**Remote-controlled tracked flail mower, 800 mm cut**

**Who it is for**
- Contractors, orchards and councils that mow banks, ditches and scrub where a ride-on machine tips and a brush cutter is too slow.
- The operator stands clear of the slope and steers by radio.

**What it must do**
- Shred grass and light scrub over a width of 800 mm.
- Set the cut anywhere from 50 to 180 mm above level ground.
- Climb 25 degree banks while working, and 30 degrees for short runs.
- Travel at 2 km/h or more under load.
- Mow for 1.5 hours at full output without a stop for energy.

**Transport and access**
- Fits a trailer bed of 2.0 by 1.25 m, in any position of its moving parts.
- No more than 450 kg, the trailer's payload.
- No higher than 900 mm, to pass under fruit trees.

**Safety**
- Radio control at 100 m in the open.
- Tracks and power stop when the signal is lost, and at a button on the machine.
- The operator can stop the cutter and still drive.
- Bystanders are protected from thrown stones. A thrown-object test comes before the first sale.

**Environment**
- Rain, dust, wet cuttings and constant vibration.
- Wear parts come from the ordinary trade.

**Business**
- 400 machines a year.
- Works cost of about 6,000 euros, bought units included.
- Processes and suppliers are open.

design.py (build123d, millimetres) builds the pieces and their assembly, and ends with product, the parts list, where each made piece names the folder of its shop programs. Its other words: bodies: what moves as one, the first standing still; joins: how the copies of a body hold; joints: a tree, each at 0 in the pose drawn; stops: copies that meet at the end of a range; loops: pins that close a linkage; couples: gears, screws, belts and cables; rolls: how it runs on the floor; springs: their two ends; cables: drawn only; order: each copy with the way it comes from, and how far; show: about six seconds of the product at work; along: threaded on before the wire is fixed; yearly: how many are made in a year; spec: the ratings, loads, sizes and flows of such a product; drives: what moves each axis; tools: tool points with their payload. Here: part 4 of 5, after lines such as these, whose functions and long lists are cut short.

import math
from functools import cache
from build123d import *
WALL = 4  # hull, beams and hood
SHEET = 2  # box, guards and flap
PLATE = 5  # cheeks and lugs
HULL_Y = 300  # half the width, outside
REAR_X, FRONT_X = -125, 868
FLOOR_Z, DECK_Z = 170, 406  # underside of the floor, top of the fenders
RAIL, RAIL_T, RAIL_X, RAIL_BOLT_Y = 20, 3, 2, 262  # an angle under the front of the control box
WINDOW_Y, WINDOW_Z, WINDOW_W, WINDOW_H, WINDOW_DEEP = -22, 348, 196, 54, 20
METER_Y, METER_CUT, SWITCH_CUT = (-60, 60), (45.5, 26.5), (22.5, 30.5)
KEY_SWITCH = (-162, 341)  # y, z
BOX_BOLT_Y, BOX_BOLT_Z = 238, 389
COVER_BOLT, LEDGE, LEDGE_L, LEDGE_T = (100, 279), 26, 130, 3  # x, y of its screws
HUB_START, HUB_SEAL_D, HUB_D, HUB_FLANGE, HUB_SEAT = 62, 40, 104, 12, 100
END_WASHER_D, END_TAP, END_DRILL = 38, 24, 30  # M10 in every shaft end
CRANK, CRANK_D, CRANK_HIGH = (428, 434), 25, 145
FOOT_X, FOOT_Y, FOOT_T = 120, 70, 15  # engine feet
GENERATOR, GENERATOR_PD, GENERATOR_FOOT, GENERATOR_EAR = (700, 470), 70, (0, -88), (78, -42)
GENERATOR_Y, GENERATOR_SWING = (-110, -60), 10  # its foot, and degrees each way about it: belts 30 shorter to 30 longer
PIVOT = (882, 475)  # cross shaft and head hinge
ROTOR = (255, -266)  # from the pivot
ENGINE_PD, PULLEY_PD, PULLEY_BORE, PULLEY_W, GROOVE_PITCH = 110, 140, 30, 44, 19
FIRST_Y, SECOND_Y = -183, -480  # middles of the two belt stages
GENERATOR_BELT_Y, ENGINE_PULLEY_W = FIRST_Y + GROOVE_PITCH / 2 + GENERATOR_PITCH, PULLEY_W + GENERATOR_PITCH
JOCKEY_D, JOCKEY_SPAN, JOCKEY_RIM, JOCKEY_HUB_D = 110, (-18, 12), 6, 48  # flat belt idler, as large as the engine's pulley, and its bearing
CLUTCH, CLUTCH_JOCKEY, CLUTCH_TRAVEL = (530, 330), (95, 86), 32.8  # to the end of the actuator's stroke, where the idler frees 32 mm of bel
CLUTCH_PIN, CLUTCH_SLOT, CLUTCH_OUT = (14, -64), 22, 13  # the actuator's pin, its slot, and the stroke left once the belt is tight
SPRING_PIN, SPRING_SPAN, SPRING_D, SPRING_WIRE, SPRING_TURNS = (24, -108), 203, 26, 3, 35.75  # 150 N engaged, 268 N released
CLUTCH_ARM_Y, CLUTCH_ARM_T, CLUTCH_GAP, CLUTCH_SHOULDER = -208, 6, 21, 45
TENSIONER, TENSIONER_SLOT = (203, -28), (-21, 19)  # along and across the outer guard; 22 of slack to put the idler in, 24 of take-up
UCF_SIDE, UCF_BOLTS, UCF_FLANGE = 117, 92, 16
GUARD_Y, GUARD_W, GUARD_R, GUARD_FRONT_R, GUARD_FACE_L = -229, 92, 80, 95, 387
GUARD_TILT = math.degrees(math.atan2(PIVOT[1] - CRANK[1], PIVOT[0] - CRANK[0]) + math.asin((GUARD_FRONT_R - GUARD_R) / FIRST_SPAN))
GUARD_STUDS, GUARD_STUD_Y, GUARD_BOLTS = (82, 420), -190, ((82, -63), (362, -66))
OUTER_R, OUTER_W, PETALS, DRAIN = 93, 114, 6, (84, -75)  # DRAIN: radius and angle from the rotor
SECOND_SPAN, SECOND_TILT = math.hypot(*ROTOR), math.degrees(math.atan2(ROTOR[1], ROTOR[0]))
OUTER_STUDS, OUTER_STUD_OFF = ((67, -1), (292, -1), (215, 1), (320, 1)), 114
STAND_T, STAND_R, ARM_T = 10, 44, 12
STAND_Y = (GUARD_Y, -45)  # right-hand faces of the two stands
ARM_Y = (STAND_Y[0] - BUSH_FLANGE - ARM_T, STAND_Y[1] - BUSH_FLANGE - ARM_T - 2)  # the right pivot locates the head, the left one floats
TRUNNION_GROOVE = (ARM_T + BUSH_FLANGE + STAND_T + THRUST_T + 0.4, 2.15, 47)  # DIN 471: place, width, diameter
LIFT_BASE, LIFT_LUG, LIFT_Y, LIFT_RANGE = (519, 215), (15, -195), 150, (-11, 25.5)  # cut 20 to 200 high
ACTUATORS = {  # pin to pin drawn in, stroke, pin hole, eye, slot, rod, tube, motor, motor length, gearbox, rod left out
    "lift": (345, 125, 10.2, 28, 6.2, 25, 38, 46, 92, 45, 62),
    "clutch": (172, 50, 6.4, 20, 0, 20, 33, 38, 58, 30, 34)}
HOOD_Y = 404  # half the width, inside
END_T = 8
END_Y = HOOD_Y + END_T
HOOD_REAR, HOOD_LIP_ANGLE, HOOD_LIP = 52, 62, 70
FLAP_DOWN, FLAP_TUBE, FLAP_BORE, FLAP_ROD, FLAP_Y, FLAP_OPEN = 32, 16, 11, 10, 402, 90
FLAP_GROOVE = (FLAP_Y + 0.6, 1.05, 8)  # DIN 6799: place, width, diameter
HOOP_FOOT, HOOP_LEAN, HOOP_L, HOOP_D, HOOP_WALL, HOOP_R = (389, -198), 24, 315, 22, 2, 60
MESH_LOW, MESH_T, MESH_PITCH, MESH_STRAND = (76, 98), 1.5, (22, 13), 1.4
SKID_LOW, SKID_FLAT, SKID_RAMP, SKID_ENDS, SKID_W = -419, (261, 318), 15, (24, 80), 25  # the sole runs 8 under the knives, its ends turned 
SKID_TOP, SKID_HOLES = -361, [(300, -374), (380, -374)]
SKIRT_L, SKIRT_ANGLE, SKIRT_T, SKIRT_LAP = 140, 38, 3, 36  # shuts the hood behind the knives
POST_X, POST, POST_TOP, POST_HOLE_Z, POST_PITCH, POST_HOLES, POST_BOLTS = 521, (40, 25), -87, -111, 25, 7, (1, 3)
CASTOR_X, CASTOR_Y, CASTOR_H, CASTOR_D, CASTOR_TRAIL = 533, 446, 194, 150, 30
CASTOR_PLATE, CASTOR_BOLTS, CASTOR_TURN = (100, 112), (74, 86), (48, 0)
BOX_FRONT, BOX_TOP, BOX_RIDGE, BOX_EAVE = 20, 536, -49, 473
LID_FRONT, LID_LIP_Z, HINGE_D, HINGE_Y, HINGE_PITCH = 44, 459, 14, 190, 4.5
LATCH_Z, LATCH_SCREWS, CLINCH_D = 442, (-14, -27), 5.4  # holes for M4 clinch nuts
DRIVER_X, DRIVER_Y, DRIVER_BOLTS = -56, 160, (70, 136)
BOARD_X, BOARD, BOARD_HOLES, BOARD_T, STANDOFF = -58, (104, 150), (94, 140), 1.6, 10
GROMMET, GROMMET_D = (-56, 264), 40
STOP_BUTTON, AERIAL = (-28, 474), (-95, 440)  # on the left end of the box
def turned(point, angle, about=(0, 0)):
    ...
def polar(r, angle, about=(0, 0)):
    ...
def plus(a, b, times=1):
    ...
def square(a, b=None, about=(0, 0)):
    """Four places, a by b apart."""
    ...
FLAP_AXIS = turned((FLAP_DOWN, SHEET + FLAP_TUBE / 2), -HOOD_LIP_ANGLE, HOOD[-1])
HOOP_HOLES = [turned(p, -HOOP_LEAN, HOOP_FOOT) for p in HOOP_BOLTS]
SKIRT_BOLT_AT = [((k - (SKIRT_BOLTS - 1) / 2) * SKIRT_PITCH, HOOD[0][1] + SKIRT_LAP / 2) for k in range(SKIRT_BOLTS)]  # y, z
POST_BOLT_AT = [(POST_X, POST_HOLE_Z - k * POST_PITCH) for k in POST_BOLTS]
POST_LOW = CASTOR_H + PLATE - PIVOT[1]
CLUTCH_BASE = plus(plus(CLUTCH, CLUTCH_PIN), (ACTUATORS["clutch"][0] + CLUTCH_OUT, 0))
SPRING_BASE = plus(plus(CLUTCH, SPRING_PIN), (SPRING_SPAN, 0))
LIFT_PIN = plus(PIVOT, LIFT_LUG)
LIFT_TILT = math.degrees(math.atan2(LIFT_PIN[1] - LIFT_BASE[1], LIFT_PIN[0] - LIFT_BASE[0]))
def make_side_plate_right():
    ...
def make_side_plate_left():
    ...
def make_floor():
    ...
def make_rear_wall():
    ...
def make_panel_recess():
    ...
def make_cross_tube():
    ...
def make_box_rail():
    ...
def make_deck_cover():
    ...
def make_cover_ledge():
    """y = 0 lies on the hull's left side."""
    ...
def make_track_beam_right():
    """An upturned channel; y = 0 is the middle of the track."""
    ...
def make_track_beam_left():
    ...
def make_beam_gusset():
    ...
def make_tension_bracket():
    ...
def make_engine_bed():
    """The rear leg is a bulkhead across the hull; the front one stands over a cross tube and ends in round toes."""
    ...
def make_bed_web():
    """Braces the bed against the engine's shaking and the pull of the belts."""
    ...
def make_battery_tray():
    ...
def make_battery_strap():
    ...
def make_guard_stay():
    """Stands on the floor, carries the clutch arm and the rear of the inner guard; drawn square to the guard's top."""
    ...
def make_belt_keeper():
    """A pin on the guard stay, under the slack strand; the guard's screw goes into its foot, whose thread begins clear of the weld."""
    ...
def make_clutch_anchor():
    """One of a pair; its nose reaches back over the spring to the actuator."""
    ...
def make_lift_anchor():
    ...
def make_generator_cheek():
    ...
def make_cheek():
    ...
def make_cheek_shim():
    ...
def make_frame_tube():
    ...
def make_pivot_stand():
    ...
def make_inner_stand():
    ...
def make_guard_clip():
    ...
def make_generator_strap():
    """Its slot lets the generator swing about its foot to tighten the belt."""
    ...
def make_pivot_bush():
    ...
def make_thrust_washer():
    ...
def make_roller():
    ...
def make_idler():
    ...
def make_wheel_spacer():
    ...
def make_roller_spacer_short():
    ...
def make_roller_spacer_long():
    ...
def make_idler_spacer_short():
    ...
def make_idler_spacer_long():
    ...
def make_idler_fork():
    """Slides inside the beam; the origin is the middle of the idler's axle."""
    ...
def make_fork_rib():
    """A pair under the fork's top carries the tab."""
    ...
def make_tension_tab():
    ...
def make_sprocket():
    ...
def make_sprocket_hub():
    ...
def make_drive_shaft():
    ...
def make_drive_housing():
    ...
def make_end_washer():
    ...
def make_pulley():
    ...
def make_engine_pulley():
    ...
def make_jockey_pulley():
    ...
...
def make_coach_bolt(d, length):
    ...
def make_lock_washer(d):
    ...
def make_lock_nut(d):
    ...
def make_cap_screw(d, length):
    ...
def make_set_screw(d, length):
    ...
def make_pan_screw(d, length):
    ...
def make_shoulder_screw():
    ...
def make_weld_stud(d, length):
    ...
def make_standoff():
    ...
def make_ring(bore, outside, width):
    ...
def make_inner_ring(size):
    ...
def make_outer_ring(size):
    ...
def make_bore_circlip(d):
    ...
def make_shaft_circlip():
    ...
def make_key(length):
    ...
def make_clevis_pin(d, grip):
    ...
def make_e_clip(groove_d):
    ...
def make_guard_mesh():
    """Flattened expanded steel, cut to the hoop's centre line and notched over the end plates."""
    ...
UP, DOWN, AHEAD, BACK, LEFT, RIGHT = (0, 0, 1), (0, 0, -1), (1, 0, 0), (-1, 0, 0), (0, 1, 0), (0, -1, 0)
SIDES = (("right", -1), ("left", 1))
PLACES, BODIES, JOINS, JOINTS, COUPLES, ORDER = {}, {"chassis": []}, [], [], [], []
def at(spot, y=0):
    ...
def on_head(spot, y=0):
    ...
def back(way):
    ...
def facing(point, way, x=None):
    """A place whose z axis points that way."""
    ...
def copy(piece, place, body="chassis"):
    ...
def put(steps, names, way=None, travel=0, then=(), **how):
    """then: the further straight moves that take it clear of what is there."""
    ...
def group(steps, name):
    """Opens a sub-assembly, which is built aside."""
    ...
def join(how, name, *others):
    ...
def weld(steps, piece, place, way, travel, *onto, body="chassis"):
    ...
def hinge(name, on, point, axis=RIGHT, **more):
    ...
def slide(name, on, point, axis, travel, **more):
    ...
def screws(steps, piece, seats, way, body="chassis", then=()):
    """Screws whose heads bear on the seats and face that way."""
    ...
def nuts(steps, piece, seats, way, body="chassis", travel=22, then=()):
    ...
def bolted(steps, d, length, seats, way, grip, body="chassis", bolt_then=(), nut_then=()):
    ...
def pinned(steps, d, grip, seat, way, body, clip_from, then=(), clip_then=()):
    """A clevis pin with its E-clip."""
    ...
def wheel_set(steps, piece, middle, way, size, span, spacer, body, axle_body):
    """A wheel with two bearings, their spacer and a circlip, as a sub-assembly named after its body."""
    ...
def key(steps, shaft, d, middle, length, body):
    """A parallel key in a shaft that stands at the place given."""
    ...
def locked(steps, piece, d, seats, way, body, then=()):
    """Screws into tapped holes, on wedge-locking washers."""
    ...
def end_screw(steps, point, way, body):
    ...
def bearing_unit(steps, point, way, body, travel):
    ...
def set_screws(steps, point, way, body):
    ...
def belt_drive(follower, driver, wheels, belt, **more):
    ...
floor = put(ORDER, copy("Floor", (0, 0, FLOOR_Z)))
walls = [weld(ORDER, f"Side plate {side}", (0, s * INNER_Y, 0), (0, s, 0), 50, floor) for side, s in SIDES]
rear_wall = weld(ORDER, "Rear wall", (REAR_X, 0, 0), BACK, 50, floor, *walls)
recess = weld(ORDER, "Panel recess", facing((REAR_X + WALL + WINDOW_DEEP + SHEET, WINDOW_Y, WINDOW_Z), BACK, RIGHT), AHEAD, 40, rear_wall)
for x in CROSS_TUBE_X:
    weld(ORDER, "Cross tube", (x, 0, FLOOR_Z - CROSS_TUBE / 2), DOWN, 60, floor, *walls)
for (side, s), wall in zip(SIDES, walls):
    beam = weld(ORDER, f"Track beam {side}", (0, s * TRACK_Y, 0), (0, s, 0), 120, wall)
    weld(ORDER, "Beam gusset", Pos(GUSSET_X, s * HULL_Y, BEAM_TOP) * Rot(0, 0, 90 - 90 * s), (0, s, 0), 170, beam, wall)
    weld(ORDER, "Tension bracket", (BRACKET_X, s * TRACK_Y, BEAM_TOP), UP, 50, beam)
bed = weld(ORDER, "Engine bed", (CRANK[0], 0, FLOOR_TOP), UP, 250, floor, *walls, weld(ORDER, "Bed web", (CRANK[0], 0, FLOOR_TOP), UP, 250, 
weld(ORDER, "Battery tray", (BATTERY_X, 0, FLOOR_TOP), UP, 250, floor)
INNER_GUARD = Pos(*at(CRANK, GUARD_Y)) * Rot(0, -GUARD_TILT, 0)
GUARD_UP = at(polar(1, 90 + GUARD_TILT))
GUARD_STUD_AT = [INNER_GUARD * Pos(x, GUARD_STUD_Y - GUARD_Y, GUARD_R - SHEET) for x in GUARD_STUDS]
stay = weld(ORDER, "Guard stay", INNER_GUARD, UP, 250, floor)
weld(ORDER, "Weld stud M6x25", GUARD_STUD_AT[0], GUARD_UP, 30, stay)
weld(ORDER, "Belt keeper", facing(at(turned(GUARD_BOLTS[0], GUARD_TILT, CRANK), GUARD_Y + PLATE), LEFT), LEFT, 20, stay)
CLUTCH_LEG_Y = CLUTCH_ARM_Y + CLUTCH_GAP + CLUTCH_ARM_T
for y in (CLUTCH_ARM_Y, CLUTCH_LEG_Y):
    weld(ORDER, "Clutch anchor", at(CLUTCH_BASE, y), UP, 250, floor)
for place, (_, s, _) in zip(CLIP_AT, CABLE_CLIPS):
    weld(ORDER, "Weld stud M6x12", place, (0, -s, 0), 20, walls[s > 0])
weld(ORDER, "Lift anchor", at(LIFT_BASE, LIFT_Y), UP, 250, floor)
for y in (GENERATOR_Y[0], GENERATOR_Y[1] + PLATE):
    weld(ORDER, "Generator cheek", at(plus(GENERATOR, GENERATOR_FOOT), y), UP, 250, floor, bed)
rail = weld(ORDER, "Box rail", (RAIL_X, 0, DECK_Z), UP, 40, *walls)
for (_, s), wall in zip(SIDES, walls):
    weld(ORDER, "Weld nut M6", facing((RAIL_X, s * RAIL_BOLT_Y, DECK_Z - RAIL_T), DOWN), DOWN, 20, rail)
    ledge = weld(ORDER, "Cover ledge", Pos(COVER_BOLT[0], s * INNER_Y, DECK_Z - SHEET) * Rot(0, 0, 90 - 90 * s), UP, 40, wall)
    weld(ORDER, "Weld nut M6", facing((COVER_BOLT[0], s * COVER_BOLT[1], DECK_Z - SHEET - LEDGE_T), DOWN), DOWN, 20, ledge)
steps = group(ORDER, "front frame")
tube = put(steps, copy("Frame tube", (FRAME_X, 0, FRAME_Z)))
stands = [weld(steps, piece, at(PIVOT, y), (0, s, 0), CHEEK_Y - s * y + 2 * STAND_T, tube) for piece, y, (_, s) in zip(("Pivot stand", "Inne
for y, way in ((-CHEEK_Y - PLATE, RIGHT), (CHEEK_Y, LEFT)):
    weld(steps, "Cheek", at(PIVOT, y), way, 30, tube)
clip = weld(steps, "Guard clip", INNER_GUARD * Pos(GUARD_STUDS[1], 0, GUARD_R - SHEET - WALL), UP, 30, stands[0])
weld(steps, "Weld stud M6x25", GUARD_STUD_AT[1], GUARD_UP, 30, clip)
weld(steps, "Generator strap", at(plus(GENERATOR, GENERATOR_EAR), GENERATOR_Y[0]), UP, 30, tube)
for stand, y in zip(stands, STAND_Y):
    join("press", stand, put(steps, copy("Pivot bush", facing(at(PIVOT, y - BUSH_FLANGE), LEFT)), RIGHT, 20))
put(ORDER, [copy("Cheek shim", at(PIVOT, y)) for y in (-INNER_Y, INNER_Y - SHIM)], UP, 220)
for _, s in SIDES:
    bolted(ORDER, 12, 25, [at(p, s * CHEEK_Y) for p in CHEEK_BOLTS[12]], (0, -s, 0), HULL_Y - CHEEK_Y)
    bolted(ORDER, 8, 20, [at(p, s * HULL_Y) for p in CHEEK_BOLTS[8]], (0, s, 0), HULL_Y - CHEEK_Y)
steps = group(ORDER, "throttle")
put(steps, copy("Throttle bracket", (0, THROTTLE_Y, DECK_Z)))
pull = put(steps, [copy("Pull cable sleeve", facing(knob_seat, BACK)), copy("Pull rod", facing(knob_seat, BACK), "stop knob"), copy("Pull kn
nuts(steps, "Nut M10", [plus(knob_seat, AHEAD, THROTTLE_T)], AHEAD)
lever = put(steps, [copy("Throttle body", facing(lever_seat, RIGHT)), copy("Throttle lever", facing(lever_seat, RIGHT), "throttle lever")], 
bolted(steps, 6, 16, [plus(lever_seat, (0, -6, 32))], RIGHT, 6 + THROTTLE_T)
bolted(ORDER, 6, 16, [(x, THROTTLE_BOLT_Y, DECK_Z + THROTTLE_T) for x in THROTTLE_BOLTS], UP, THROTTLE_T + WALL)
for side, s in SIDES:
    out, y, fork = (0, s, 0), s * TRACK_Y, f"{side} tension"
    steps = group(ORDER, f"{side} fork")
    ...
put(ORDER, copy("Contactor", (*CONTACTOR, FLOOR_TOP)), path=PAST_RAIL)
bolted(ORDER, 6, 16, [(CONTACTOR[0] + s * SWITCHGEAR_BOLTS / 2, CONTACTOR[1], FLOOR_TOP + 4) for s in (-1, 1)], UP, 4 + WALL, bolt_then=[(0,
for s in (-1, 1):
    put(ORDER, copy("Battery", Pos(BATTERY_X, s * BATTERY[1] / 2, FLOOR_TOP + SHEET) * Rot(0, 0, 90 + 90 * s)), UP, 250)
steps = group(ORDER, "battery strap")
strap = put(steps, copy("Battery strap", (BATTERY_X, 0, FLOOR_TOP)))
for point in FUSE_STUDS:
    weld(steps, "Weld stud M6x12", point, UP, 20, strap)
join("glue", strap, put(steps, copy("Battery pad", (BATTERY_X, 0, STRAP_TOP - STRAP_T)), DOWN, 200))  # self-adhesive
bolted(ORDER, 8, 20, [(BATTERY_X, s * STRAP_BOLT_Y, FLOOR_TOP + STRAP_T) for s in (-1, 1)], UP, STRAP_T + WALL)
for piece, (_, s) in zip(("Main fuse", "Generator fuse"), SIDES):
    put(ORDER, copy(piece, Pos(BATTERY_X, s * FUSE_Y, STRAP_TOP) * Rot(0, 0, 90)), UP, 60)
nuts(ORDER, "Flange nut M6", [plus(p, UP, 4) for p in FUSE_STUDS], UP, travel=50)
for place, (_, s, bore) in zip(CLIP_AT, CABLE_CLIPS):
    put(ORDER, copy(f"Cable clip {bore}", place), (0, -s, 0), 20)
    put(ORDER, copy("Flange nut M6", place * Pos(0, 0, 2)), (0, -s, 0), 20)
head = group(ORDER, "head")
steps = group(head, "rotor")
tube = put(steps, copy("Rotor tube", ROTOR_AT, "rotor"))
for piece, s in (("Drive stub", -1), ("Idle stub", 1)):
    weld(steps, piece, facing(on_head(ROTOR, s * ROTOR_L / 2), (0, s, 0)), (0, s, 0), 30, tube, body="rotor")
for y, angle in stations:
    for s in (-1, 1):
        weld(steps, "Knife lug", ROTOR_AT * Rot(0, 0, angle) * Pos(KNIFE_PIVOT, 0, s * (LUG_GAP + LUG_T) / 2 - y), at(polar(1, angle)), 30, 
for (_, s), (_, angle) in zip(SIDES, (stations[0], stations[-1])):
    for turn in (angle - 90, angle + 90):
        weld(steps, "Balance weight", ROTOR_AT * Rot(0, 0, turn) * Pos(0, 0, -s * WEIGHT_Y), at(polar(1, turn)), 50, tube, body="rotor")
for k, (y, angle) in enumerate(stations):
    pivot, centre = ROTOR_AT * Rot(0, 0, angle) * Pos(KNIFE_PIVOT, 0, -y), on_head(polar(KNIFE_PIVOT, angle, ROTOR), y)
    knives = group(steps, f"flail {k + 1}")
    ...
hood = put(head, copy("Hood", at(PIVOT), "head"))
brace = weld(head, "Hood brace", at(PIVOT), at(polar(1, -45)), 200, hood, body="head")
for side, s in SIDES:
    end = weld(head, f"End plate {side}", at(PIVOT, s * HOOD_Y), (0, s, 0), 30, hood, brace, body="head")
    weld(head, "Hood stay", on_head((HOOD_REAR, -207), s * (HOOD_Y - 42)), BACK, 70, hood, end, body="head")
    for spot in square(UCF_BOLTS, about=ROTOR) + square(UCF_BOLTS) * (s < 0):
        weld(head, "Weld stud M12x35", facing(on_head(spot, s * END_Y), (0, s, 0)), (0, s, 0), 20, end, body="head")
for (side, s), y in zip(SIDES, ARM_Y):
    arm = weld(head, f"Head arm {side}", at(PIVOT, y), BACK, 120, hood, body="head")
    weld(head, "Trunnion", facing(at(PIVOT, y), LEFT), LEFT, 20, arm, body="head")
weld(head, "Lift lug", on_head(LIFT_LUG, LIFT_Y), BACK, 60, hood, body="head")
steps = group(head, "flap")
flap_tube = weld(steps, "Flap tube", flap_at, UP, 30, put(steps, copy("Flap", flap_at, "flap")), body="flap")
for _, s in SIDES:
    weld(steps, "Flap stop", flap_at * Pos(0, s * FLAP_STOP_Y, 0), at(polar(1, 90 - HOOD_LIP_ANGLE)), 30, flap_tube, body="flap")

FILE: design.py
put(head, "@flap", AHEAD, 120)
put(head, copy("Flap rod", facing(on_head(FLAP_AXIS), LEFT), "head"), LEFT, 2 * END_Y + 5)
for _, s in SIDES:
    put(head, copy(f"E-clip {FLAP_GROOVE[2]}", facing(on_head(FLAP_AXIS, s * FLAP_GROOVE[0]), (0, s, 0), BACK), "head"), AHEAD, 110)
OUTER_STUD_AT = [on_head(turned((along, s * OUTER_STUD_OFF), SECOND_TILT), -END_Y) for along, s in OUTER_STUDS]
for point in OUTER_STUD_AT:
    weld(head, "Weld stud M8x20", facing(point, RIGHT), RIGHT, 20, "End plate right-1", body="head")
tensioner_at = turned(TENSIONER, SECOND_TILT)
put(head, copy("Coach bolt M12x110", facing(on_head(tensioner_at, -HOOD_Y), LEFT, at(polar(1, SECOND_TILT))), "head"), LEFT, 113, [(0, 0, -280)])
put(head, "@rotor", DOWN, 320)
steps = group(head, "skirt")
skirt = put(steps, copy("Rear skirt", at(PIVOT), "head"))
for y, z in SKIRT_BOLT_AT:
    weld(steps, "Weld nut M8", facing(on_head((HOOD_REAR + WALL + SKIRT_T, z), y), AHEAD), AHEAD, 20, skirt, body="head")
put(head, "@skirt", path=[(2, 0, 0), (0, 0, -160)])
screws(head, "Flange bolt M8x20", [on_head((HOOD_REAR, z), y) for y, z in SKIRT_BOLT_AT], BACK, "head")
for side, s in SIDES:
    out = (0, s, 0)
    bearing_unit(head, on_head(ROTOR, s * END_Y), out, "rotor", 100)
    nuts(head, "Lock nut M12", [on_head(p, s * (END_Y + UCF_FLANGE)) for p in square(UCF_BOLTS, about=ROTOR)], out, "head")
    set_screws(head, on_head(ROTOR, s * END_Y), out, "rotor")
    steps = group(head, f"{side} skid")
    side_plate = put(steps, copy("Skid plate", at(PIVOT, s * (END_Y + WALL / 2)), "head"))
    weld(steps, "Skid", at(PIVOT, s * (HOOD_Y + SKID_W / 2)), DOWN, 30, side_plate, body="head")
    weld(steps, "Slot filler", on_head(ROTOR, s * (HOOD_Y + END_T / 2)), back(out), 30, side_plate, body="head")
    put(head, f"@{side} skid", DOWN, 150)
    screws(head, "Flange bolt M8x12", [on_head(p, s * (END_Y + WALL)) for p in SKID_HOLES], out, "head")
CROSS_UNITS = [at(PIVOT, ARM_Y[0]), at(PIVOT, -END_Y)]
bearing_unit(head, CROSS_UNITS[0], RIGHT, "cross shaft", 30)
locked(head, "Cap screw M12x30", 12, [on_head(p, ARM_Y[0] - UCF_FLANGE) for p in square(UCF_BOLTS)], RIGHT, "head", [(0, -35, 0), (0, 0, 200)])
bearing_unit(head, CROSS_UNITS[1], RIGHT, "cross shaft", 40)
nuts(head, "Lock nut M12", [on_head(p, -END_Y - UCF_FLANGE) for p in square(UCF_BOLTS)], RIGHT, "head")
put(ORDER, "@head", path=[(0, -29, 0), (250, 0, 0)])
put(ORDER, copy("Thrust washer", facing(at(PIVOT, STAND_Y[0] + STAND_T + 0.2), LEFT), "head"), LEFT, 15)
put(ORDER, copy("Shaft circlip 50", facing(at(PIVOT, ARM_Y[0] + TRUNNION_GROOVE[0]), LEFT), "head"), LEFT, 15)
hinge("head", "chassis", at(PIVOT, sum(STAND_Y) / 2), range=LIFT_RANGE)  # between the actuator's end switches; on level ground the castors end it first, two holes up at -5.5 and a cut of 40
hinge("cross shaft", "head", at(PIVOT, FIRST_Y))
hinge("rotor", "head", on_head(ROTOR))
hinge("flap", "head", on_head(FLAP_AXIS), range=[0, FLAP_OPEN], holds_by="hand")

# The lift actuator
lift_way, lift_out = at(polar(1, LIFT_TILT)), math.dist(LIFT_BASE, LIFT_PIN) - ACTUATORS["lift"][0]
lift_at = facing(at(LIFT_BASE, LIFT_Y), lift_way, (lift_way[2], 0, -lift_way[0]))
lift = put(ORDER, [copy("Lift actuator", lift_at, "lift actuator"), copy("Lift rod", lift_at * Pos(0, 0, lift_out), "lift rod")], path=[(0, 0, 26), (0, 35, 0), (0, 0, -17), (-200, 0, 0), (0, 0, 260)])
pinned(ORDER, 10, 28, at(LIFT_BASE, LIFT_Y + 14), LEFT, "chassis", BACK, [(0, 10, 0), (0, 0, 250)], [(0, 0, 250)])
pinned(ORDER, 10, 25, at(LIFT_PIN, LIFT_Y + 12.5), LEFT, "head", DOWN, [(0, 0, -150)], [(0, 0, -130)])
hinge("lift actuator", "chassis", at(LIFT_BASE, LIFT_Y))
slide("lift rod", "lift actuator", at(LIFT_BASE, LIFT_Y), lift_way, [-lift_out, ACTUATORS["lift"][1] - lift_out])

# The clutch: the spring tightens the belts, the actuator pushes the idler off them
CLUTCH_ROD_Y = CLUTCH_ARM_Y + CLUTCH_GAP / 2
jockey_at, rod_pin, spring_pin = [plus(CLUTCH, p) for p in (CLUTCH_JOCKEY, CLUTCH_PIN, SPRING_PIN)]
spring = put(ORDER, copy("Clutch spring", at(spring_pin, CLUTCH_ROD_Y)), path=[(-45, 0, 0), (0, 60, 0), (0, 0, 330)])
clutch_at = facing(at(CLUTCH_BASE, CLUTCH_ROD_Y), BACK, RIGHT)
clutch = put(ORDER, [copy("Clutch actuator", clutch_at, "clutch actuator"), copy("Clutch rod", clutch_at * Pos(0, 0, CLUTCH_OUT) * Rot(0, 0, 90), "clutch rod")], UP, 330)
steps = group(ORDER, "clutch")
arm = put(steps, copy("Clutch arm", at(CLUTCH, CLUTCH_ARM_Y), "clutch arm"))
boss = weld(steps, "Clutch boss", facing(at(CLUTCH, GUARD_Y + PLATE + 0.3), LEFT), RIGHT, 50, arm, body="clutch arm")
weld(steps, "Clutch leg", at(CLUTCH, CLUTCH_LEG_Y), LEFT, 20, boss, body="clutch arm")
put(steps, copy("Clutch standoff", facing(at(jockey_at, CLUTCH_ARM_Y), LEFT), "clutch arm"), LEFT, 30)
clutch_jockey = wheel_set(steps, "Jockey pulley", at(jockey_at, FIRST_Y), LEFT, "6201", JOCKEY_SPAN, "Jockey spacer", "clutch jockey", "clutch arm")
put(steps, "@clutch jockey", LEFT, 30)
screws(steps, "Hex bolt M12x55", [at(jockey_at, FIRST_Y + JOCKEY_SPAN[1])], LEFT, "clutch arm")
nuts(steps, "Flange nut M12", [at(jockey_at, CLUTCH_ARM_Y - CLUTCH_ARM_T)], RIGHT, "clutch arm")
put(ORDER, "@clutch", path=[(14, 0, 22), (0, 0, 10), (6, 0, 0), (0, 0, 330)])
put(ORDER, copy(f"Shoulder screw 12x{CLUTCH_SHOULDER}", facing(at(CLUTCH, GUARD_Y + PLATE + CLUTCH_SHOULDER), LEFT)), LEFT, 64, [(0, 0, 330)])
nuts(ORDER, "Flange nut M10", [at(CLUTCH, GUARD_Y)], RIGHT)
for spot, body, clip_from, clear in ((SPRING_BASE, "chassis", UP, -22), (CLUTCH_BASE, "chassis", UP, 5), (spring_pin, "clutch arm", BACK, -100), (rod_pin, "clutch arm", BACK, -100)):
    rise = [(clear, 0, 0), (0, 0, 330)]
    pinned(ORDER, 6, CLUTCH_GAP + 2 * CLUTCH_ARM_T, at(spot, CLUTCH_LEG_Y), LEFT, body, clip_from, rise, rise)
hinge("clutch arm", "chassis", at(CLUTCH, CLUTCH_ARM_Y), range=[-CLUTCH_TRAVEL, 0])
hinge("clutch actuator", "chassis", at(CLUTCH_BASE, CLUTCH_ROD_Y))
slide("clutch rod", "clutch actuator", at(CLUTCH_BASE, CLUTCH_ROD_Y), BACK, [-CLUTCH_OUT, ACTUATORS["clutch"][1] - CLUTCH_OUT])

# Generator and engine
generator = put(ORDER, [copy("Generator", at(GENERATOR)), copy("Generator rotor", facing(at(GENERATOR, GENERATOR_BELT_Y), RIGHT), "generator")], UP, 250)
bolted(ORDER, 10, 80, [at(plus(GENERATOR, GENERATOR_FOOT), GENERATOR_Y[1] + PLATE)], LEFT, GENERATOR_Y[1] - GENERATOR_Y[0] + 2 * PLATE,
       bolt_then=[(0, 90, 0), (0, 0, 250)], nut_then=[(-92, 0, 0), (0, 0, 250)])
bolted(ORDER, 8, 30, [at(plus(GENERATOR, GENERATOR_EAR), GENERATOR_Y[0] - PLATE)], RIGHT, 12 + PLATE)
hinge("generator", "chassis", at(GENERATOR, GENERATOR_BELT_Y))
ENGINE = ["Engine crankcase", "Engine cowl", "Fan housing", "Fuel tank", "Fuel cap", "Silencer", "Heat shield", "Air cleaner", "Starter motor", "Solenoid cap", "Loom plug", "Engine regulator", "Dipstick", "Oil plug"]
crank_at = facing(at(CRANK, SHOULDER_Y), RIGHT)
steps = group(ORDER, "engine")
put(steps, [*[copy(piece, at(CRANK)) for piece in ENGINE], copy("Crankshaft", crank_at, "crankshaft")])
key(steps, crank_at, CRANK_D, (ENGINE_PULLEY_W - 1) / 2, 40, "crankshaft")
engine_pulley = put(steps, copy("Engine pulley", crank_at, "crankshaft"), RIGHT, 75)
end_screw(steps, at(CRANK, FIRST_Y - PULLEY_W / 2), RIGHT, "crankshaft")
put(ORDER, "@engine", path=[(0, 0, 5), (-12, 0, 0), (0, 0, 320)])
for x, y in square(2 * FOOT_X, 2 * FOOT_Y):
    bolted(ORDER, 10, 35, [(CRANK[0] + x, y, CRANK[1] - CRANK_HIGH - PLATE)], DOWN, PLATE + FOOT_T, bolt_then=[(0, 0, -120)], nut_then=[(math.copysign(46, x), 0, 0), (0, -136 - y, 0), (0, 0, 480)])
hinge("crankshaft", "chassis", at(CRANK))

# Cross shaft, pulleys and belts
cross_at = facing(at(PIVOT, FIRST_Y - PULLEY_W / 2), RIGHT)
put(ORDER, copy("Cross shaft", cross_at, "cross shaft"), RIGHT, 310)
for point in CROSS_UNITS:
    set_screws(ORDER, point, RIGHT, "cross shaft")
pulleys = []

for spot, y, way, body in (((0, 0), FIRST_Y, LEFT, "cross shaft"), ((0, 0), SECOND_Y, RIGHT, "cross shaft"), (ROTOR, SECOND_Y, RIGHT, "rotor")):
    seat = facing(plus(on_head(spot, y), way, -PULLEY_W / 2), way)
    key(ORDER, seat, PULLEY_BORE, PULLEY_W / 2, PULLEY_KEY, body)
    pulleys.append(put(ORDER, copy("Pulley", seat, body), way, 46))
    end_screw(ORDER, plus(on_head(spot, y), way, PULLEY_W / 2), way, body)
# The belts are endless, and are worked over the rims: the first with the clutch off and the engine forward, the second before their idler goes in
second_belts = put(ORDER, [copy("Second belt", facing(at(PIVOT, SECOND_Y + s * GROOVE_PITCH / 2), RIGHT), "head") for s in (-1, 1)], in_place="wound")
put(ORDER, copy("Slot washer", facing(on_head(tensioner_at, -END_Y), RIGHT), "head"), RIGHT, 110)
put(ORDER, copy("Tensioner standoff", facing(on_head(tensioner_at, -END_Y - SHEET), RIGHT), "head"), RIGHT, 110)
tensioner = wheel_set(ORDER, "Jockey pulley", on_head(tensioner_at, SECOND_Y), RIGHT, "6201", JOCKEY_SPAN, "Jockey spacer", "tensioner", "head")
put(ORDER, "@tensioner", RIGHT, 65)
nuts(ORDER, "Lock nut M12", [on_head(tensioner_at, SECOND_Y - JOCKEY_SPAN[1])], RIGHT, "head")
belt = put(ORDER, copy("Generator belt", facing(at(CRANK, GENERATOR_BELT_Y), RIGHT)), in_place="wound")
belt_drive("generator", "crankshaft", [generator[1], engine_pulley], belt)
belt = put(ORDER, [copy("First belt", facing(at(CRANK, FIRST_Y + s * GROOVE_PITCH / 2), RIGHT)) for s in (-1, 1)], in_place="wound")
belt_drive("cross shaft", "crankshaft", [pulleys[0], engine_pulley], belt[0])
belt_drive("clutch jockey", "crankshaft", [clutch_jockey, engine_pulley], belt[1])
belt_drive("rotor", "cross shaft", [pulleys[2], pulleys[1]], second_belts[0])
belt_drive("tensioner", "cross shaft", [tensioner, pulleys[1]], second_belts[1])

# Belt guards
steps = group(ORDER, "inner guard")
guard_face = put(steps, copy("Inner guard face", INNER_GUARD))
weld(steps, "Inner guard rim", INNER_GUARD, LEFT, 20, guard_face)
weld(steps, "Guard doubler", INNER_GUARD * Pos(*at(GUARD_BOLTS[1], -SHEET)), RIGHT, 20, guard_face)
put(ORDER, "@inner guard", GUARD_UP, 220)
put(ORDER, [copy("Flange nut M6", stud * Pos(0, 0, SHEET)) for stud in GUARD_STUD_AT], GUARD_UP, 28)
for spot, length, plies in zip(GUARD_BOLTS, (30, 12), (1, 2)):
    screws(ORDER, f"Flange bolt M8x{length}", [at(turned(spot, GUARD_TILT, CRANK), GUARD_Y - plies * SHEET)], RIGHT, then=[(0, 0, 200)])
OUTER_GUARD = Pos(*at(PIVOT, -END_Y)) * Rot(0, -SECOND_TILT, 0)
steps = group(ORDER, "outer guard")
rim = put(steps, copy("Outer guard rim", OUTER_GUARD, "head"))
weld(steps, "Outer guard face", OUTER_GUARD * Pos(0, -OUTER_W, 0), RIGHT, 20, rim, body="head")
for along, s in OUTER_STUDS:
    weld(steps, "Guard tab", OUTER_GUARD * facing((along, 0, s * OUTER_STUD_OFF), RIGHT, (s, 0, 0)), LEFT, 20, rim, body="head")
put(ORDER, "@outer guard", RIGHT, 130)
nuts(ORDER, "Flange nut M8", [plus(p, RIGHT, 3) for p in OUTER_STUD_AT], RIGHT, "head", 130)

# Hoop and castors
hoop_at = Pos(*on_head(HOOP_FOOT)) * Rot(0, HOOP_LEAN, 0)
steps = group(ORDER, "mesh guard")
hoop = put(steps, copy("Hoop", hoop_at, "head"))
for _, s in SIDES:
    weld(steps, "Hoop tab", hoop_at * Pos(0, s * (END_Y + WALL / 2), 0), (0, -s, 0), 20, hoop, body="head")
weld(steps, "Guard mesh", hoop_at * Pos(-HOOP_D / 2 - MESH_T, 0, 0), BACK, 30, hoop, body="head")
put(ORDER, "@mesh guard", UP, 200)
for _, s in SIDES:
    screws(ORDER, "Flange bolt M8x12", [on_head(p, s * (END_Y + WALL)) for p in HOOP_HOLES], (0, s, 0), "head")
for (side, s), angle in zip(SIDES, CASTOR_TURN):
    top, swivel = (PIVOT[0] + CASTOR_X, s * CASTOR_Y, CASTOR_H), f"{side} castor"
    fork_at = Pos(*top) * Rot(0, 0, angle)
    wheel_at = fork_at * facing(at(CASTOR_AXLE), RIGHT)
    steps = group(ORDER, swivel)
    weld(steps, "Castor post", on_head((POST_X, POST_LOW), s * (END_Y + POST[1] / 2)), UP, 30, put(steps, copy("Castor foot", top, "head")), body="head")
    put(steps, [copy("Castor plate", top, "head"), copy("Castor fork", fork_at, swivel), copy("Castor hub", wheel_at, f"{swivel} wheel"), copy("Castor tyre", wheel_at, f"{swivel} wheel")], DOWN, 30)
    for x, y in square(*CASTOR_BOLTS):
        bolted(steps, 8, 20, [plus(top, (x, y, PLATE))], UP, PLATE + 4, "head", nut_then=[(2 * x, 2 * y, 0)])
    put(ORDER, f"@{swivel}", (0, s, 0), 120)
    bolted(ORDER, 10, 45, [on_head(p, s * (END_Y + POST[1])) for p in POST_BOLT_AT], (0, s, 0), POST[1] + END_T, "head")
    hinge(swivel, "head", top, UP)
    hinge(f"{swivel} wheel", swivel, tuple(wheel_at.position), (*polar(1, angle + 90), 0))

# Instruments
PANEL_X = REAR_X + WALL + WINDOW_DEEP
for piece, y in (("Voltmeter", METER_Y[1]), ("Main switch", 0), ("Hour meter", METER_Y[0])):
    join("snap", put(ORDER, copy(piece, facing((PANEL_X, WINDOW_Y + y, WINDOW_Z), BACK, RIGHT)), BACK, 55), recess)
put(ORDER, copy("Key switch", facing((REAR_X, *KEY_SWITCH), BACK)), BACK, 45)
nuts(ORDER, "Panel nut", [(REAR_X + WALL, *KEY_SWITCH)], AHEAD, travel=40)
FOB = (REAR_X - 14, KEY_SWITCH[0] + 20, KEY_SWITCH[1] - 42)
put(ORDER, copy("Key fob", FOB), BACK, 30)

# The control box
BOX_FLOOR = DECK_Z + SHEET
steps = group(ORDER, "control box")
box = put(steps, copy("Control box", (0, 0, DECK_Z)))
weld(steps, "Box end right", (0, SHEET - HULL_Y, DECK_Z), RIGHT, 20, box)
weld(steps, "Box end left", (0, HULL_Y, DECK_Z), LEFT, 20, box)
for s in (-1, 1):
    bracket = weld(steps, "Box bracket", (REAR_X + WALL, s * BOX_BOLT_Y, DECK_Z), DOWN, 20, box)
    weld(steps, "Weld nut M6", facing((REAR_X + WALL + 3, s * BOX_BOLT_Y, BOX_BOLT_Z), AHEAD), AHEAD, 30, bracket)
    for k in (0, 2):
        weld(steps, "Hinge lug", facing(at(LID_HINGE, s * (HINGE_Y - k * HINGE_PITCH)), (0, -s, 0)), AHEAD, 20, box)
join("press", box, *put(steps, [copy("Clinch nut M4", facing((REAR_X + SHEET, 0, LATCH_Z + z), AHEAD)) for z in LATCH_SCREWS], AHEAD, 25, [(0, 0, 130)]))
board_posts = square(*BOARD_HOLES, (BOARD_X, 0))
join("press", box, *put(steps, [copy("Standoff M3x10", (*p, DECK_Z)) for p in board_posts], DOWN, 15))
put(steps, copy("Relay board", (BOARD_X, 0, DECK_Z + STANDOFF)), UP, 130)
screws(steps, "Pan screw M3x6", [(*p, DECK_Z + STANDOFF + BOARD_T) for p in board_posts], UP)
for s in (-1, 1):
    put(steps, copy("Motor driver", (DRIVER_X, s * DRIVER_Y, BOX_FLOOR)), UP, 130)
    spots = square(*DRIVER_BOLTS, (DRIVER_X, s * DRIVER_Y))
    screws(steps, "Pan screw M4x12", [(*p, BOX_FLOOR + 3) for p in spots], UP)
    nuts(steps, "Lock nut M4", [(*p, DECK_Z) for p in spots], DOWN, travel=10)
    put(steps, copy("Grommet", (GROMMET[0], s * GROMMET[1], DECK_Z)), UP, 15)
RECEIVER = (BOX_FRONT - SHEET, 0, 495)
join("glue", put(steps, copy("Receiver", RECEIVER), BACK, 30), box)  # foam tape
put(steps, copy("Stop button", facing(at(STOP_BUTTON, HULL_Y), LEFT)), LEFT, 50)
nuts(steps, "Panel nut", [at(STOP_BUTTON, HULL_Y - SHEET)], RIGHT, travel=50)
put(steps, copy("Aerial", facing(at(AERIAL, HULL_Y), LEFT)), LEFT, 20)
nuts(steps, "Thin nut M12x1", [at(AERIAL, HULL_Y - SHEET)], RIGHT, travel=15)
join("glue", box, put(steps, copy("Lid seal", Pos(*at(plus(SEAL_FOLD, (0, DECK_Z)))) * Rot(0, -LID_SLOPE, 0)), UP, 70))  # self-adhesive
put(ORDER, "@control box", UP, 150)
screws(ORDER, "Flange bolt M6x16", [(REAR_X, s * BOX_BOLT_Y, BOX_BOLT_Z) for s in (-1, 1)], BACK)
screws(ORDER, "Flange bolt M6x16", [(RAIL_X, s * RAIL_BOLT_Y, BOX_FLOOR) for s in (-1, 1)], UP)
put(ORDER, copy("Deck cover", (0, 0, DECK_Z)), path=[(0, 0, 15), (0, 2 * HULL_Y, 0)])
screws(ORDER, "Flange bolt M6x16", [(COVER_BOLT[0], s * COVER_BOLT[1], DECK_Z) for s in (-1, 1)], UP)
steps = group(ORDER, "lid")
lid = put(steps, copy("Lid", at(LID_HINGE), "lid"))
weld(steps, "Latch keeper", (LID_LIP_X - SHEET, 0, LATCH_Z + LATCH_HOOK), BACK, 20, lid, body="lid")
for s in (-1, 1):
    weld(steps, "Hinge lug", facing(at(LID_HINGE, s * (HINGE_Y - HINGE_PITCH)), (0, -s, 0), DOWN), DOWN, 20, lid, body="lid")
put(ORDER, "@lid", UP, 90)
for s in (-1, 1):
    pinned(ORDER, 6, 13, at(LID_HINGE, s * HINGE_Y), (0, s, 0), "chassis", AHEAD)
latch_at = facing((REAR_X, 0, LATCH_Z), BACK, UP)
latch = put(ORDER, [copy("Latch base", latch_at), copy("Latch lever", latch_at, "latch lever"), copy("Latch bail", latch_at, "latch bail")], UP, 4, [(-30, 0, 0)])
screws(ORDER, "Pan screw M4x6", [(REAR_X - 1.2, 0, LATCH_Z + z) for z in LATCH_SCREWS], BACK)
hinge("latch lever", "chassis", (REAR_X - LATCH_PIVOT[1], 0, LATCH_Z), LEFT, range=[0, 90], after={"latch bail": 120}, holds_by=latch[:2])
hinge("latch bail", "latch lever", (REAR_X - LATCH_BAIL[1], 0, LATCH_Z + LATCH_BAIL[0]), RIGHT, range=[0, 120], after={"lid": 20}, holds_by="hand")
hinge("lid", "chassis", at(LID_HINGE), LEFT, range=[0, 125], after={"latch lever": 90, "latch bail": 120}, holds_by="hand")


def copies(piece, shape):
    return [place * shape for place in PLACES[piece]]


if __name__ == "__main__":
    assembly = Compound(children=[
        *copies("Floor", make_floor()),  # Floor
        *copies("Side plate right", make_side_plate_right()),  # Side plate right
        *copies("Side plate left", make_side_plate_left()),  # Side plate left
        *copies("Rear wall", make_rear_wall()),  # Rear wall
        *copies("Panel recess", make_panel_recess()),  # Panel recess
        *copies("Cross tube", make_cross_tube()),  # Cross tube
        *copies("Track beam right", make_track_beam_right()),  # Track beam right
        *copies("Beam gusset", make_beam_gusset()),  # Beam gusset
        *copies("Tension bracket", make_tension_bracket()),  # Tension bracket
        *copies("Track beam left", make_track_beam_left()),  # Track beam left
        *copies("Bed web", make_bed_web()),  # Bed web
        *copies("Engine bed", make_engine_bed()),  # Engine bed
        *copies("Battery tray", make_battery_tray()),  # Battery tray
        *copies("Guard stay", make_guard_stay()),  # Guard stay
        *copies("Weld stud M6x25", make_weld_stud(6, 25)),  # Weld stud M6x25
        *copies("Belt keeper", make_belt_keeper()),  # Belt keeper
        *copies("Clutch anchor", make_clutch_anchor()),  # Clutch anchor
        *copies("Weld stud M6x12", make_weld_stud(6, 12)),  # Weld stud M6x12
        *copies("Lift anchor", make_lift_anchor()),  # Lift anchor
        *copies("Generator cheek", make_generator_cheek()),  # Generator cheek
        *copies("Box rail", make_box_rail()),  # Box rail
        *copies("Weld nut M6", make_nut(6)),  # Weld nut M6
        *copies("Cover ledge", make_cover_ledge()),  # Cover ledge
        *copies("Frame tube", make_frame_tube()),  # Frame tube
        *copies("Cheek", make_cheek()),  # Cheek
        *copies("Pivot stand", make_pivot_stand()),  # Pivot stand
        *copies("Inner stand", make_inner_stand()),  # Inner stand
        *copies("Guard clip", make_guard_clip()),  # Guard clip
        *copies("Generator strap", make_generator_strap()),  # Generator strap
        *copies("Pivot bush", make_pivot_bush()),  # Pivot bush
        *copies("Cheek shim", make_cheek_shim()),  # Cheek shim
        *copies("Flange bolt M12x25", make_flange_bolt(12, 25)),  # Flange bolt M12x25
        *copies("Flange nut M12", make_flange_nut(12)),  # Flange nut M12
        *copies("Flange bolt M8x20", make_flange_bolt(8, 20)),  # Flange bolt M8x20
        *copies("Flange nut M8", make_flange_nut(8)),  # Flange nut M8
        *copies("Throttle bracket", make_throttle_bracket()),  # Throttle bracket
        *copies("Pull cable sleeve", make_pull_cable_sleeve()),  # Pull cable sleeve
        *copies("Pull rod", make_pull_rod()),  # Pull rod
        *copies("Pull knob", make_pull_knob()),  # Pull knob
        *copies("Nut M10", make_nut(10)),  # Nut M10
        *copies("Throttle body", make_throttle_body()),  # Throttle body
        *copies("Throttle lever", make_throttle_lever()),  # Throttle lever
        *copies("Flange bolt M6x16", make_flange_bolt(6, 16)),  # Flange bolt M6x16
        *copies("Flange nut M6", make_flange_nut(6)),  # Flange nut M6
        *copies("Idler fork", make_idler_fork()),  # Idler fork
        *copies("Fork rib", make_fork_rib()),  # Fork rib
        *copies("Tension tab", make_tension_tab()),  # Tension tab
        *copies("Weld nut M10", make_nut(10)),  # Weld nut M10
        *copies("Roller", make_roller()),  # Roller
        *copies("Bearing 6204 inner ring", make_inner_ring("6204")),  # Bearing 6204 inner ring
        *copies("Bearing 6204 outer ring", make_outer_ring("6204")),  # Bearing 6204 outer ring
        *copies("Wheel spacer", make_wheel_spacer()),  # Wheel spacer
        *copies("Bore circlip 47", make_bore_circlip(47)),  # Bore circlip 47
        *copies("Roller spacer short", make_roller_spacer_short()),  # Roller spacer short
        *copies("Roller spacer long", make_roller_spacer_long()),  # Roller spacer long
        *copies("Axle bolt M20x200", make_hex_bolt(20, 200)),  # Axle bolt M20x200
        *copies("Lock nut M20", make_lock_nut(20)),  # Lock nut M20
        *copies("Idler", make_idler()),  # Idler
        *copies("Idler spacer short", make_idler_spacer_short()),  # Idler spacer short
        *copies("Idler spacer long", make_idler_spacer_long()),  # Idler spacer long
        *copies("Thin nut M10", make_thin_nut(10)),  # Thin nut M10
        *copies("Tension screw M10x150", make_hex_bolt(10, 150)),  # Tension screw M10x150
        *copies("Reducer case", make_reducer_case()),  # Reducer case
        *copies("Worm wheel", make_worm_wheel()),  # Worm wheel
        *copies("Worm", make_worm()),  # Worm
        *copies("Track motor", make_track_motor()),  # Track motor
        *copies("Motor rotor", make_motor_rotor()),  # Motor rotor
        *copies("Cap screw M6x20", make_cap_screw(6, 20)),  # Cap screw M6x20
        *copies("Drive housing", make_drive_housing()),  # Drive housing
        *copies("Cap screw M8x30", make_cap_screw(8, 30)),  # Cap screw M8x30
        *copies("Drive shaft", make_drive_shaft()),  # Drive shaft
        *copies("Bearing 6205 inner ring", make_inner_ring("6205")),  # Bearing 6205 inner ring
        *copies("Bearing 6205 outer ring", make_outer_ring("6205")),  # Bearing 6205 outer ring
        *copies("Key 8x7x40", make_key(40)),  # Key 8x7x40
        *copies("Key 8x7x32", make_key(32)),  # Key 8x7x32
        *copies("Bore circlip 52", make_bore_circlip(52)),  # Bore circlip 52
        *copies("Shaft seal", make_ring(HUB_SEAL_D, 52.2, 7)),  # Shaft seal
        *copies("Sprocket hub", make_sprocket_hub()),  # Sprocket hub
        *copies("Sprocket", make_sprocket()),  # Sprocket
        *copies("End washer", make_end_washer()),  # End washer
        *copies("Lock washer M10", make_lock_washer(10)),  # Lock washer M10
        *copies("Cap screw M10x25", make_cap_screw(10, 25)),  # Cap screw M10x25
        *copies("Hex bolt M10x30", make_hex_bolt(10, 30)),  # Hex bolt M10x30
        *copies("Rubber track", make_rubber_track()),  # Rubber track
        *copies("Contactor", make_contactor()),  # Contactor
        *copies("Battery", make_battery()),  # Battery
        *copies("Battery strap", make_battery_strap()),  # Battery strap
        *copies("Battery pad", make_battery_pad()),  # Battery pad
        *copies("Main fuse", make_fuse()),  # Main fuse
        *copies("Generator fuse", make_fuse()),  # Generator fuse
        *copies("Cable clip 16", make_cable_clip(16)),  # Cable clip 16
        *copies("Cable clip 4", make_cable_clip(4)),  # Cable clip 4
        *copies("Rotor tube", make_rotor_tube()),  # Rotor tube
        *copies("Drive stub", make_drive_stub()),  # Drive stub
        *copies("Idle stub", make_idle_stub()),  # Idle stub
        *copies("Knife lug", make_knife_lug()),  # Knife lug
        *copies("Balance weight", make_balance_weight()),  # Balance weight
        *copies("Knife bush", make_knife_bush()),  # Knife bush
        *copies("Straight knife", make_straight_knife()),  # Straight knife
        *copies("Y knife", make_y_knife()),  # Y knife
        *copies("Knife bolt M10x40", make_hex_bolt(10, 40)),  # Knife bolt M10x40
        *copies("Lock nut M10", make_lock_nut(10)),  # Lock nut M10
        *copies("Hood", make_hood()),  # Hood
        *copies("Hood brace", make_hood_brace()),  # Hood brace
        *copies("End plate right", make_end_plate_right()),  # End plate right
        *copies("Hood stay", make_hood_stay()),  # Hood stay
        *copies("Weld stud M12x35", make_weld_stud(12, 35)),  # Weld stud M12x35
        *copies("End plate left", make_end_plate_left()),  # End plate left
        *copies("Head arm right", make_head_arm_right()),  # Head arm right
        *copies("Trunnion", make_trunnion()),  # Trunnion
        *copies("Head arm left", make_head_arm_left()),  # Head arm left
        *copies("Lift lug", make_lift_lug()),  # Lift lug
        *copies("Flap", make_flap()),  # Flap
        *copies("Flap tube", make_flap_tube()),  # Flap tube
        *copies("Flap stop", make_flap_stop()),  # Flap stop
        *copies("Flap rod", make_flap_rod()),  # Flap rod
        *copies("E-clip 8", make_e_clip(8)),  # E-clip 8
        *copies("Weld stud M8x20", make_weld_stud(8, 20)),  # Weld stud M8x20
        *copies("Rear skirt", make_rear_skirt()),  # Rear skirt
        *copies("Weld nut M8", make_nut(8)),  # Weld nut M8
        *copies("Bearing unit", make_bearing_unit()),  # Bearing unit
        *copies("Bearing insert", make_bearing_insert()),  # Bearing insert
        *copies("Lock nut M12", make_lock_nut(12)),  # Lock nut M12
        *copies("Set screw M8x6", make_set_screw(8, 6)),  # Set screw M8x6
        *copies("Skid plate", make_skid_plate()),  # Skid plate
        *copies("Skid", make_skid()),  # Skid
        *copies("Slot filler", make_slot_filler()),  # Slot filler
        *copies("Flange bolt M8x12", make_flange_bolt(8, 12)),  # Flange bolt M8x12
        *copies("Lock washer M12", make_lock_washer(12)),  # Lock washer M12
        *copies("Cap screw M12x30", make_cap_screw(12, 30)),  # Cap screw M12x30
        *copies("Thrust washer", make_thrust_washer()),  # Thrust washer
        *copies("Shaft circlip 50", make_shaft_circlip()),  # Shaft circlip 50
        *copies("Lift actuator", make_lift_actuator()),  # Lift actuator

        *copies("Lift rod", make_lift_rod()),  # Lift rod
        *copies("Clevis pin 10x28", make_clevis_pin(10, 28)),  # Clevis pin 10x28
        *copies("Clevis pin 10x25", make_clevis_pin(10, 25)),  # Clevis pin 10x25
        *copies("Clutch spring", make_clutch_spring()),  # Clutch spring
        *copies("Clutch actuator", make_clutch_actuator()),  # Clutch actuator
        *copies("Clutch rod", make_clutch_rod()),  # Clutch rod
        *copies("Clutch arm", make_clutch_arm()),  # Clutch arm
        *copies("Clutch boss", make_clutch_boss()),  # Clutch boss
        *copies("Clutch leg", make_clutch_leg()),  # Clutch leg
        *copies("Clutch standoff", make_clutch_standoff()),  # Clutch standoff
        *copies("Jockey pulley", make_jockey_pulley()),  # Jockey pulley
        *copies("Bearing 6201 inner ring", make_inner_ring("6201")),  # Bearing 6201 inner ring
        *copies("Bearing 6201 outer ring", make_outer_ring("6201")),  # Bearing 6201 outer ring
        *copies("Jockey spacer", make_jockey_spacer()),  # Jockey spacer
        *copies("Bore circlip 32", make_bore_circlip(32)),  # Bore circlip 32
        *copies("Hex bolt M12x55", make_hex_bolt(12, 55)),  # Hex bolt M12x55
        *copies("Shoulder screw 12x45", make_shoulder_screw()),  # Shoulder screw 12x45
        *copies("Flange nut M10", make_flange_nut(10)),  # Flange nut M10
        *copies("Clevis pin 6x33", make_clevis_pin(6, 33)),  # Clevis pin 6x33
        *copies("E-clip 5", make_e_clip(5)),  # E-clip 5
        *copies("Generator", make_generator()),  # Generator
        *copies("Generator rotor", make_generator_rotor()),  # Generator rotor
        *copies("Flange bolt M10x80", make_flange_bolt(10, 80)),  # Flange bolt M10x80
        *copies("Flange bolt M8x30", make_flange_bolt(8, 30)),  # Flange bolt M8x30
        *copies("Engine crankcase", make_engine_crankcase()),  # Engine crankcase
        *copies("Engine cowl", make_engine_cowl()),  # Engine cowl
        *copies("Fan housing", make_fan_housing()),  # Fan housing
        *copies("Fuel tank", make_fuel_tank()),  # Fuel tank
        *copies("Fuel cap", make_fuel_cap()),  # Fuel cap
        *copies("Silencer", make_silencer()),  # Silencer
        *copies("Heat shield", make_heat_shield()),  # Heat shield
        *copies("Air cleaner", make_air_cleaner()),  # Air cleaner
        *copies("Starter motor", make_starter_motor()),  # Starter motor
        *copies("Solenoid cap", make_solenoid_cap()),  # Solenoid cap
        *copies("Loom plug", make_loom_plug()),  # Loom plug
        *copies("Engine regulator", make_engine_regulator()),  # Engine regulator
        *copies("Dipstick", make_dipstick()),  # Dipstick
        *copies("Oil plug", make_oil_plug()),  # Oil plug
        *copies("Crankshaft", make_crankshaft()),  # Crankshaft
        *copies("Engine pulley", make_engine_pulley()),  # Engine pulley
        *copies("Flange bolt M10x35", make_flange_bolt(10, 35)),  # Flange bolt M10x35
        *copies("Cross shaft", make_cross_shaft()),  # Cross shaft
        *copies("Pulley", make_pulley()),  # Pulley
        *copies("Coach bolt M12x110", make_coach_bolt(12, 110)),  # Coach bolt M12x110
        *copies("Slot washer", make_slot_washer()),  # Slot washer
        *copies("Tensioner standoff", make_tensioner_standoff()),  # Tensioner standoff
        *copies("Generator belt", make_generator_belt()),  # Generator belt
        *copies("First belt", make_first_belt()),  # First belt
        *copies("Second belt", make_second_belt()),  # Second belt
        *copies("Inner guard face", make_inner_guard_face()),  # Inner guard face
        *copies("Inner guard rim", make_inner_guard_rim()),  # Inner guard rim
        *copies("Guard doubler", make_guard_doubler()),  # Guard doubler
        *copies("Outer guard rim", make_outer_guard_rim()),  # Outer guard rim
        *copies("Outer guard face", make_outer_guard_face()),  # Outer guard face
        *copies("Guard tab", make_guard_tab()),  # Guard tab
        *copies("Hoop", make_hoop()),  # Hoop
        *copies("Hoop tab", make_hoop_tab()),  # Hoop tab
        *copies("Guard mesh", make_guard_mesh()),  # Guard mesh
        *copies("Castor foot", make_castor_foot()),  # Castor foot
        *copies("Castor post", make_castor_post()),  # Castor post
        *copies("Castor plate", make_castor_plate()),  # Castor plate
        *copies("Castor fork", make_castor_fork()),  # Castor fork
        *copies("Castor hub", make_castor_hub()),  # Castor hub
        *copies("Castor tyre", make_castor_tyre()),  # Castor tyre
        *copies("Flange bolt M10x45", make_flange_bolt(10, 45)),  # Flange bolt M10x45
        *copies("Voltmeter", make_panel_meter()),  # Voltmeter
        *copies("Main switch", make_main_switch()),  # Main switch
        *copies("Hour meter", make_panel_meter()),  # Hour meter
        *copies("Key switch", make_key_switch()),  # Key switch
        *copies("Panel nut", make_panel_nut()),  # Panel nut
        *copies("Key fob", make_key_fob()),  # Key fob
        *copies("Control box", make_control_box()),  # Control box
        *copies("Box end right", make_box_end_right()),  # Box end right
        *copies("Box end left", make_box_end_left()),  # Box end left
        *copies("Box bracket", make_box_bracket()),  # Box bracket
        *copies("Hinge lug", make_hinge_lug()),  # Hinge lug
        *copies("Clinch nut M4", make_clinch_nut()),  # Clinch nut M4
        *copies("Standoff M3x10", make_standoff()),  # Standoff M3x10
        *copies("Relay board", make_relay_board()),  # Relay board
        *copies("Pan screw M3x6", make_pan_screw(3, 6)),  # Pan screw M3x6
        *copies("Motor driver", make_motor_driver()),  # Motor driver
        *copies("Pan screw M4x12", make_pan_screw(4, 12)),  # Pan screw M4x12
        *copies("Lock nut M4", make_lock_nut(4)),  # Lock nut M4
        *copies("Grommet", make_grommet()),  # Grommet
        *copies("Receiver", make_receiver()),  # Receiver
        *copies("Stop button", make_stop_button()),  # Stop button
        *copies("Aerial", make_aerial()),  # Aerial
        *copies("Thin nut M12x1", make_thin_nut(12)),  # Thin nut M12x1
        *copies("Lid seal", make_lid_seal()),  # Lid seal
        *copies("Deck cover", make_deck_cover()),  # Deck cover
        *copies("Lid", make_lid()),  # Lid
        *copies("Latch keeper", make_latch_keeper()),  # Latch keeper
        *copies("Clevis pin 6x13", make_clevis_pin(6, 13)),  # Clevis pin 6x13
        *copies("Latch base", make_latch_base()),  # Latch base
        *copies("Latch lever", make_latch_lever()),  # Latch lever
        *copies("Latch bail", make_latch_bail()),  # Latch bail
        *copies("Pan screw M4x6", make_pan_screw(4, 6)),  # Pan screw M4x6
    ])


# ---------------------------------------------------------------- product
RED, ZINC, BLACK = "#d9281c paint", "zinc steel", "black paint"
S235, S355, C45, IRON = "mild steel S235", "structural steel S355", "steel C45", "cast iron"
MADE = [
    (S235, RED, "Floor, Side plate right, Side plate left, Rear wall, Panel recess, Cross tube, Box rail, Track beam right, Track beam left, Beam gusset, Tension bracket, Engine bed, Bed web, Battery tray, Battery strap, "
                "Guard stay, Belt keeper, Clutch anchor, Lift anchor, Generator cheek, Frame tube, Cheek, Pivot stand, Inner stand, Guard clip, Generator strap, Throttle bracket, Idler fork, Fork rib, Tension tab, "
                "Clutch arm, Clutch leg, Clutch boss, Hood, End plate right, End plate left, Hood stay, Head arm right, Head arm left, Trunnion, Lift lug, Skid, Flap, Flap tube, Hoop, Hoop tab, Castor post, Castor foot, "
                "Inner guard face, Inner guard rim, Outer guard face, Outer guard rim, Guard tab, Control box, Box end right, Box end left, Box bracket, Lid, Hinge lug, Latch keeper, "
                "Deck cover, Cover ledge, Hood brace, Rear skirt, Skid plate, Slot filler, Flap stop, Guard doubler"),
    (S235, ZINC, "Wheel spacer, Roller spacer short, Roller spacer long, Idler spacer short, Idler spacer long, Jockey spacer, Clutch standoff, Tensioner standoff, Flap rod, Cheek shim, Thrust washer, Slot washer"),
    (S235, "blackened steel", "End washer"),
    (S355, BLACK, "Rotor tube, Drive stub, Idle stub, Knife lug, Balance weight"),
    (C45, "blackened steel", "Sprocket hub, Knife bush"),
    (C45, ZINC, "Drive shaft, Cross shaft"),
    ("alloy steel 42CrMo4", BLACK, "Sprocket, Y knife, Straight knife"),
    (IRON, BLACK, "Roller, Idler, Drive housing"),
    (IRON, "grey paint", "Pulley, Engine pulley, Jockey pulley"),
    ("FR4", "green plastic", "Relay board")]
PIECES = {name: {"folder": name.lower().replace(" ", "_"), "material": material, "finish": finish} for material, finish, names in MADE for name in names.split(", ")}


def thread(male, d, a, b, pitch=None):
    return {"male": male, "d": d, "pitch": pitch or PITCH[d], "from": a, "to": b}


def bought(name, *parts):
    """A unit as sold; each part is (piece, material, finish, grams) and its threads."""
    for piece, material, finish, grams, *threads in parts:
        PIECES[piece] = {"bought": name, "material": material, "finish": finish, "grams": grams, **({"threads": threads} if threads else {})}


bought("air-cooled diesel engine 192F, 499 cc, 8.2 kW at 3600 rpm, 24 V starter with its relay and a fused feed, 24 V run solenoid and regulator, 5.5 l tank, keyed shaft 25",
       ("Engine crankcase", "aluminium", "aluminium", 25500), ("Engine cowl", "steel", BLACK, 400), ("Fan housing", "steel", RED, 11500), ("Fuel tank", "steel", "#d62a30 paint", 2100), ("Fuel cap", "PA6", "black plastic", 80),
       ("Silencer", "steel", BLACK, 2600), ("Heat shield", "steel", "#2b2825 paint", 500), ("Air cleaner", "steel", BLACK, 1500), ("Starter motor", "steel", ZINC, 3200), ("Engine regulator", "aluminium", "grey paint", 250),
       ("Solenoid cap", "bakelite and rubber", "black plastic", 90), ("Loom plug", "PA6", "white plastic", 8),
       ("Dipstick", "PA6", "orange plastic", 30), ("Oil plug", "rubber", "orange plastic", 6), ("Crankshaft", "steel", "bright steel", 8200, thread(False, 10, (0, 0, ENGINE_PULLEY_W - 1), (0, 0, ENGINE_PULLEY_W - 1 - END_TAP))))
bought("generator (alternator) 28 V 75 A 2100 W with regulator, fan and A pulley 70", ("Generator", "aluminium", "aluminium", 4600), ("Generator rotor", "steel", ZINC, 2900))
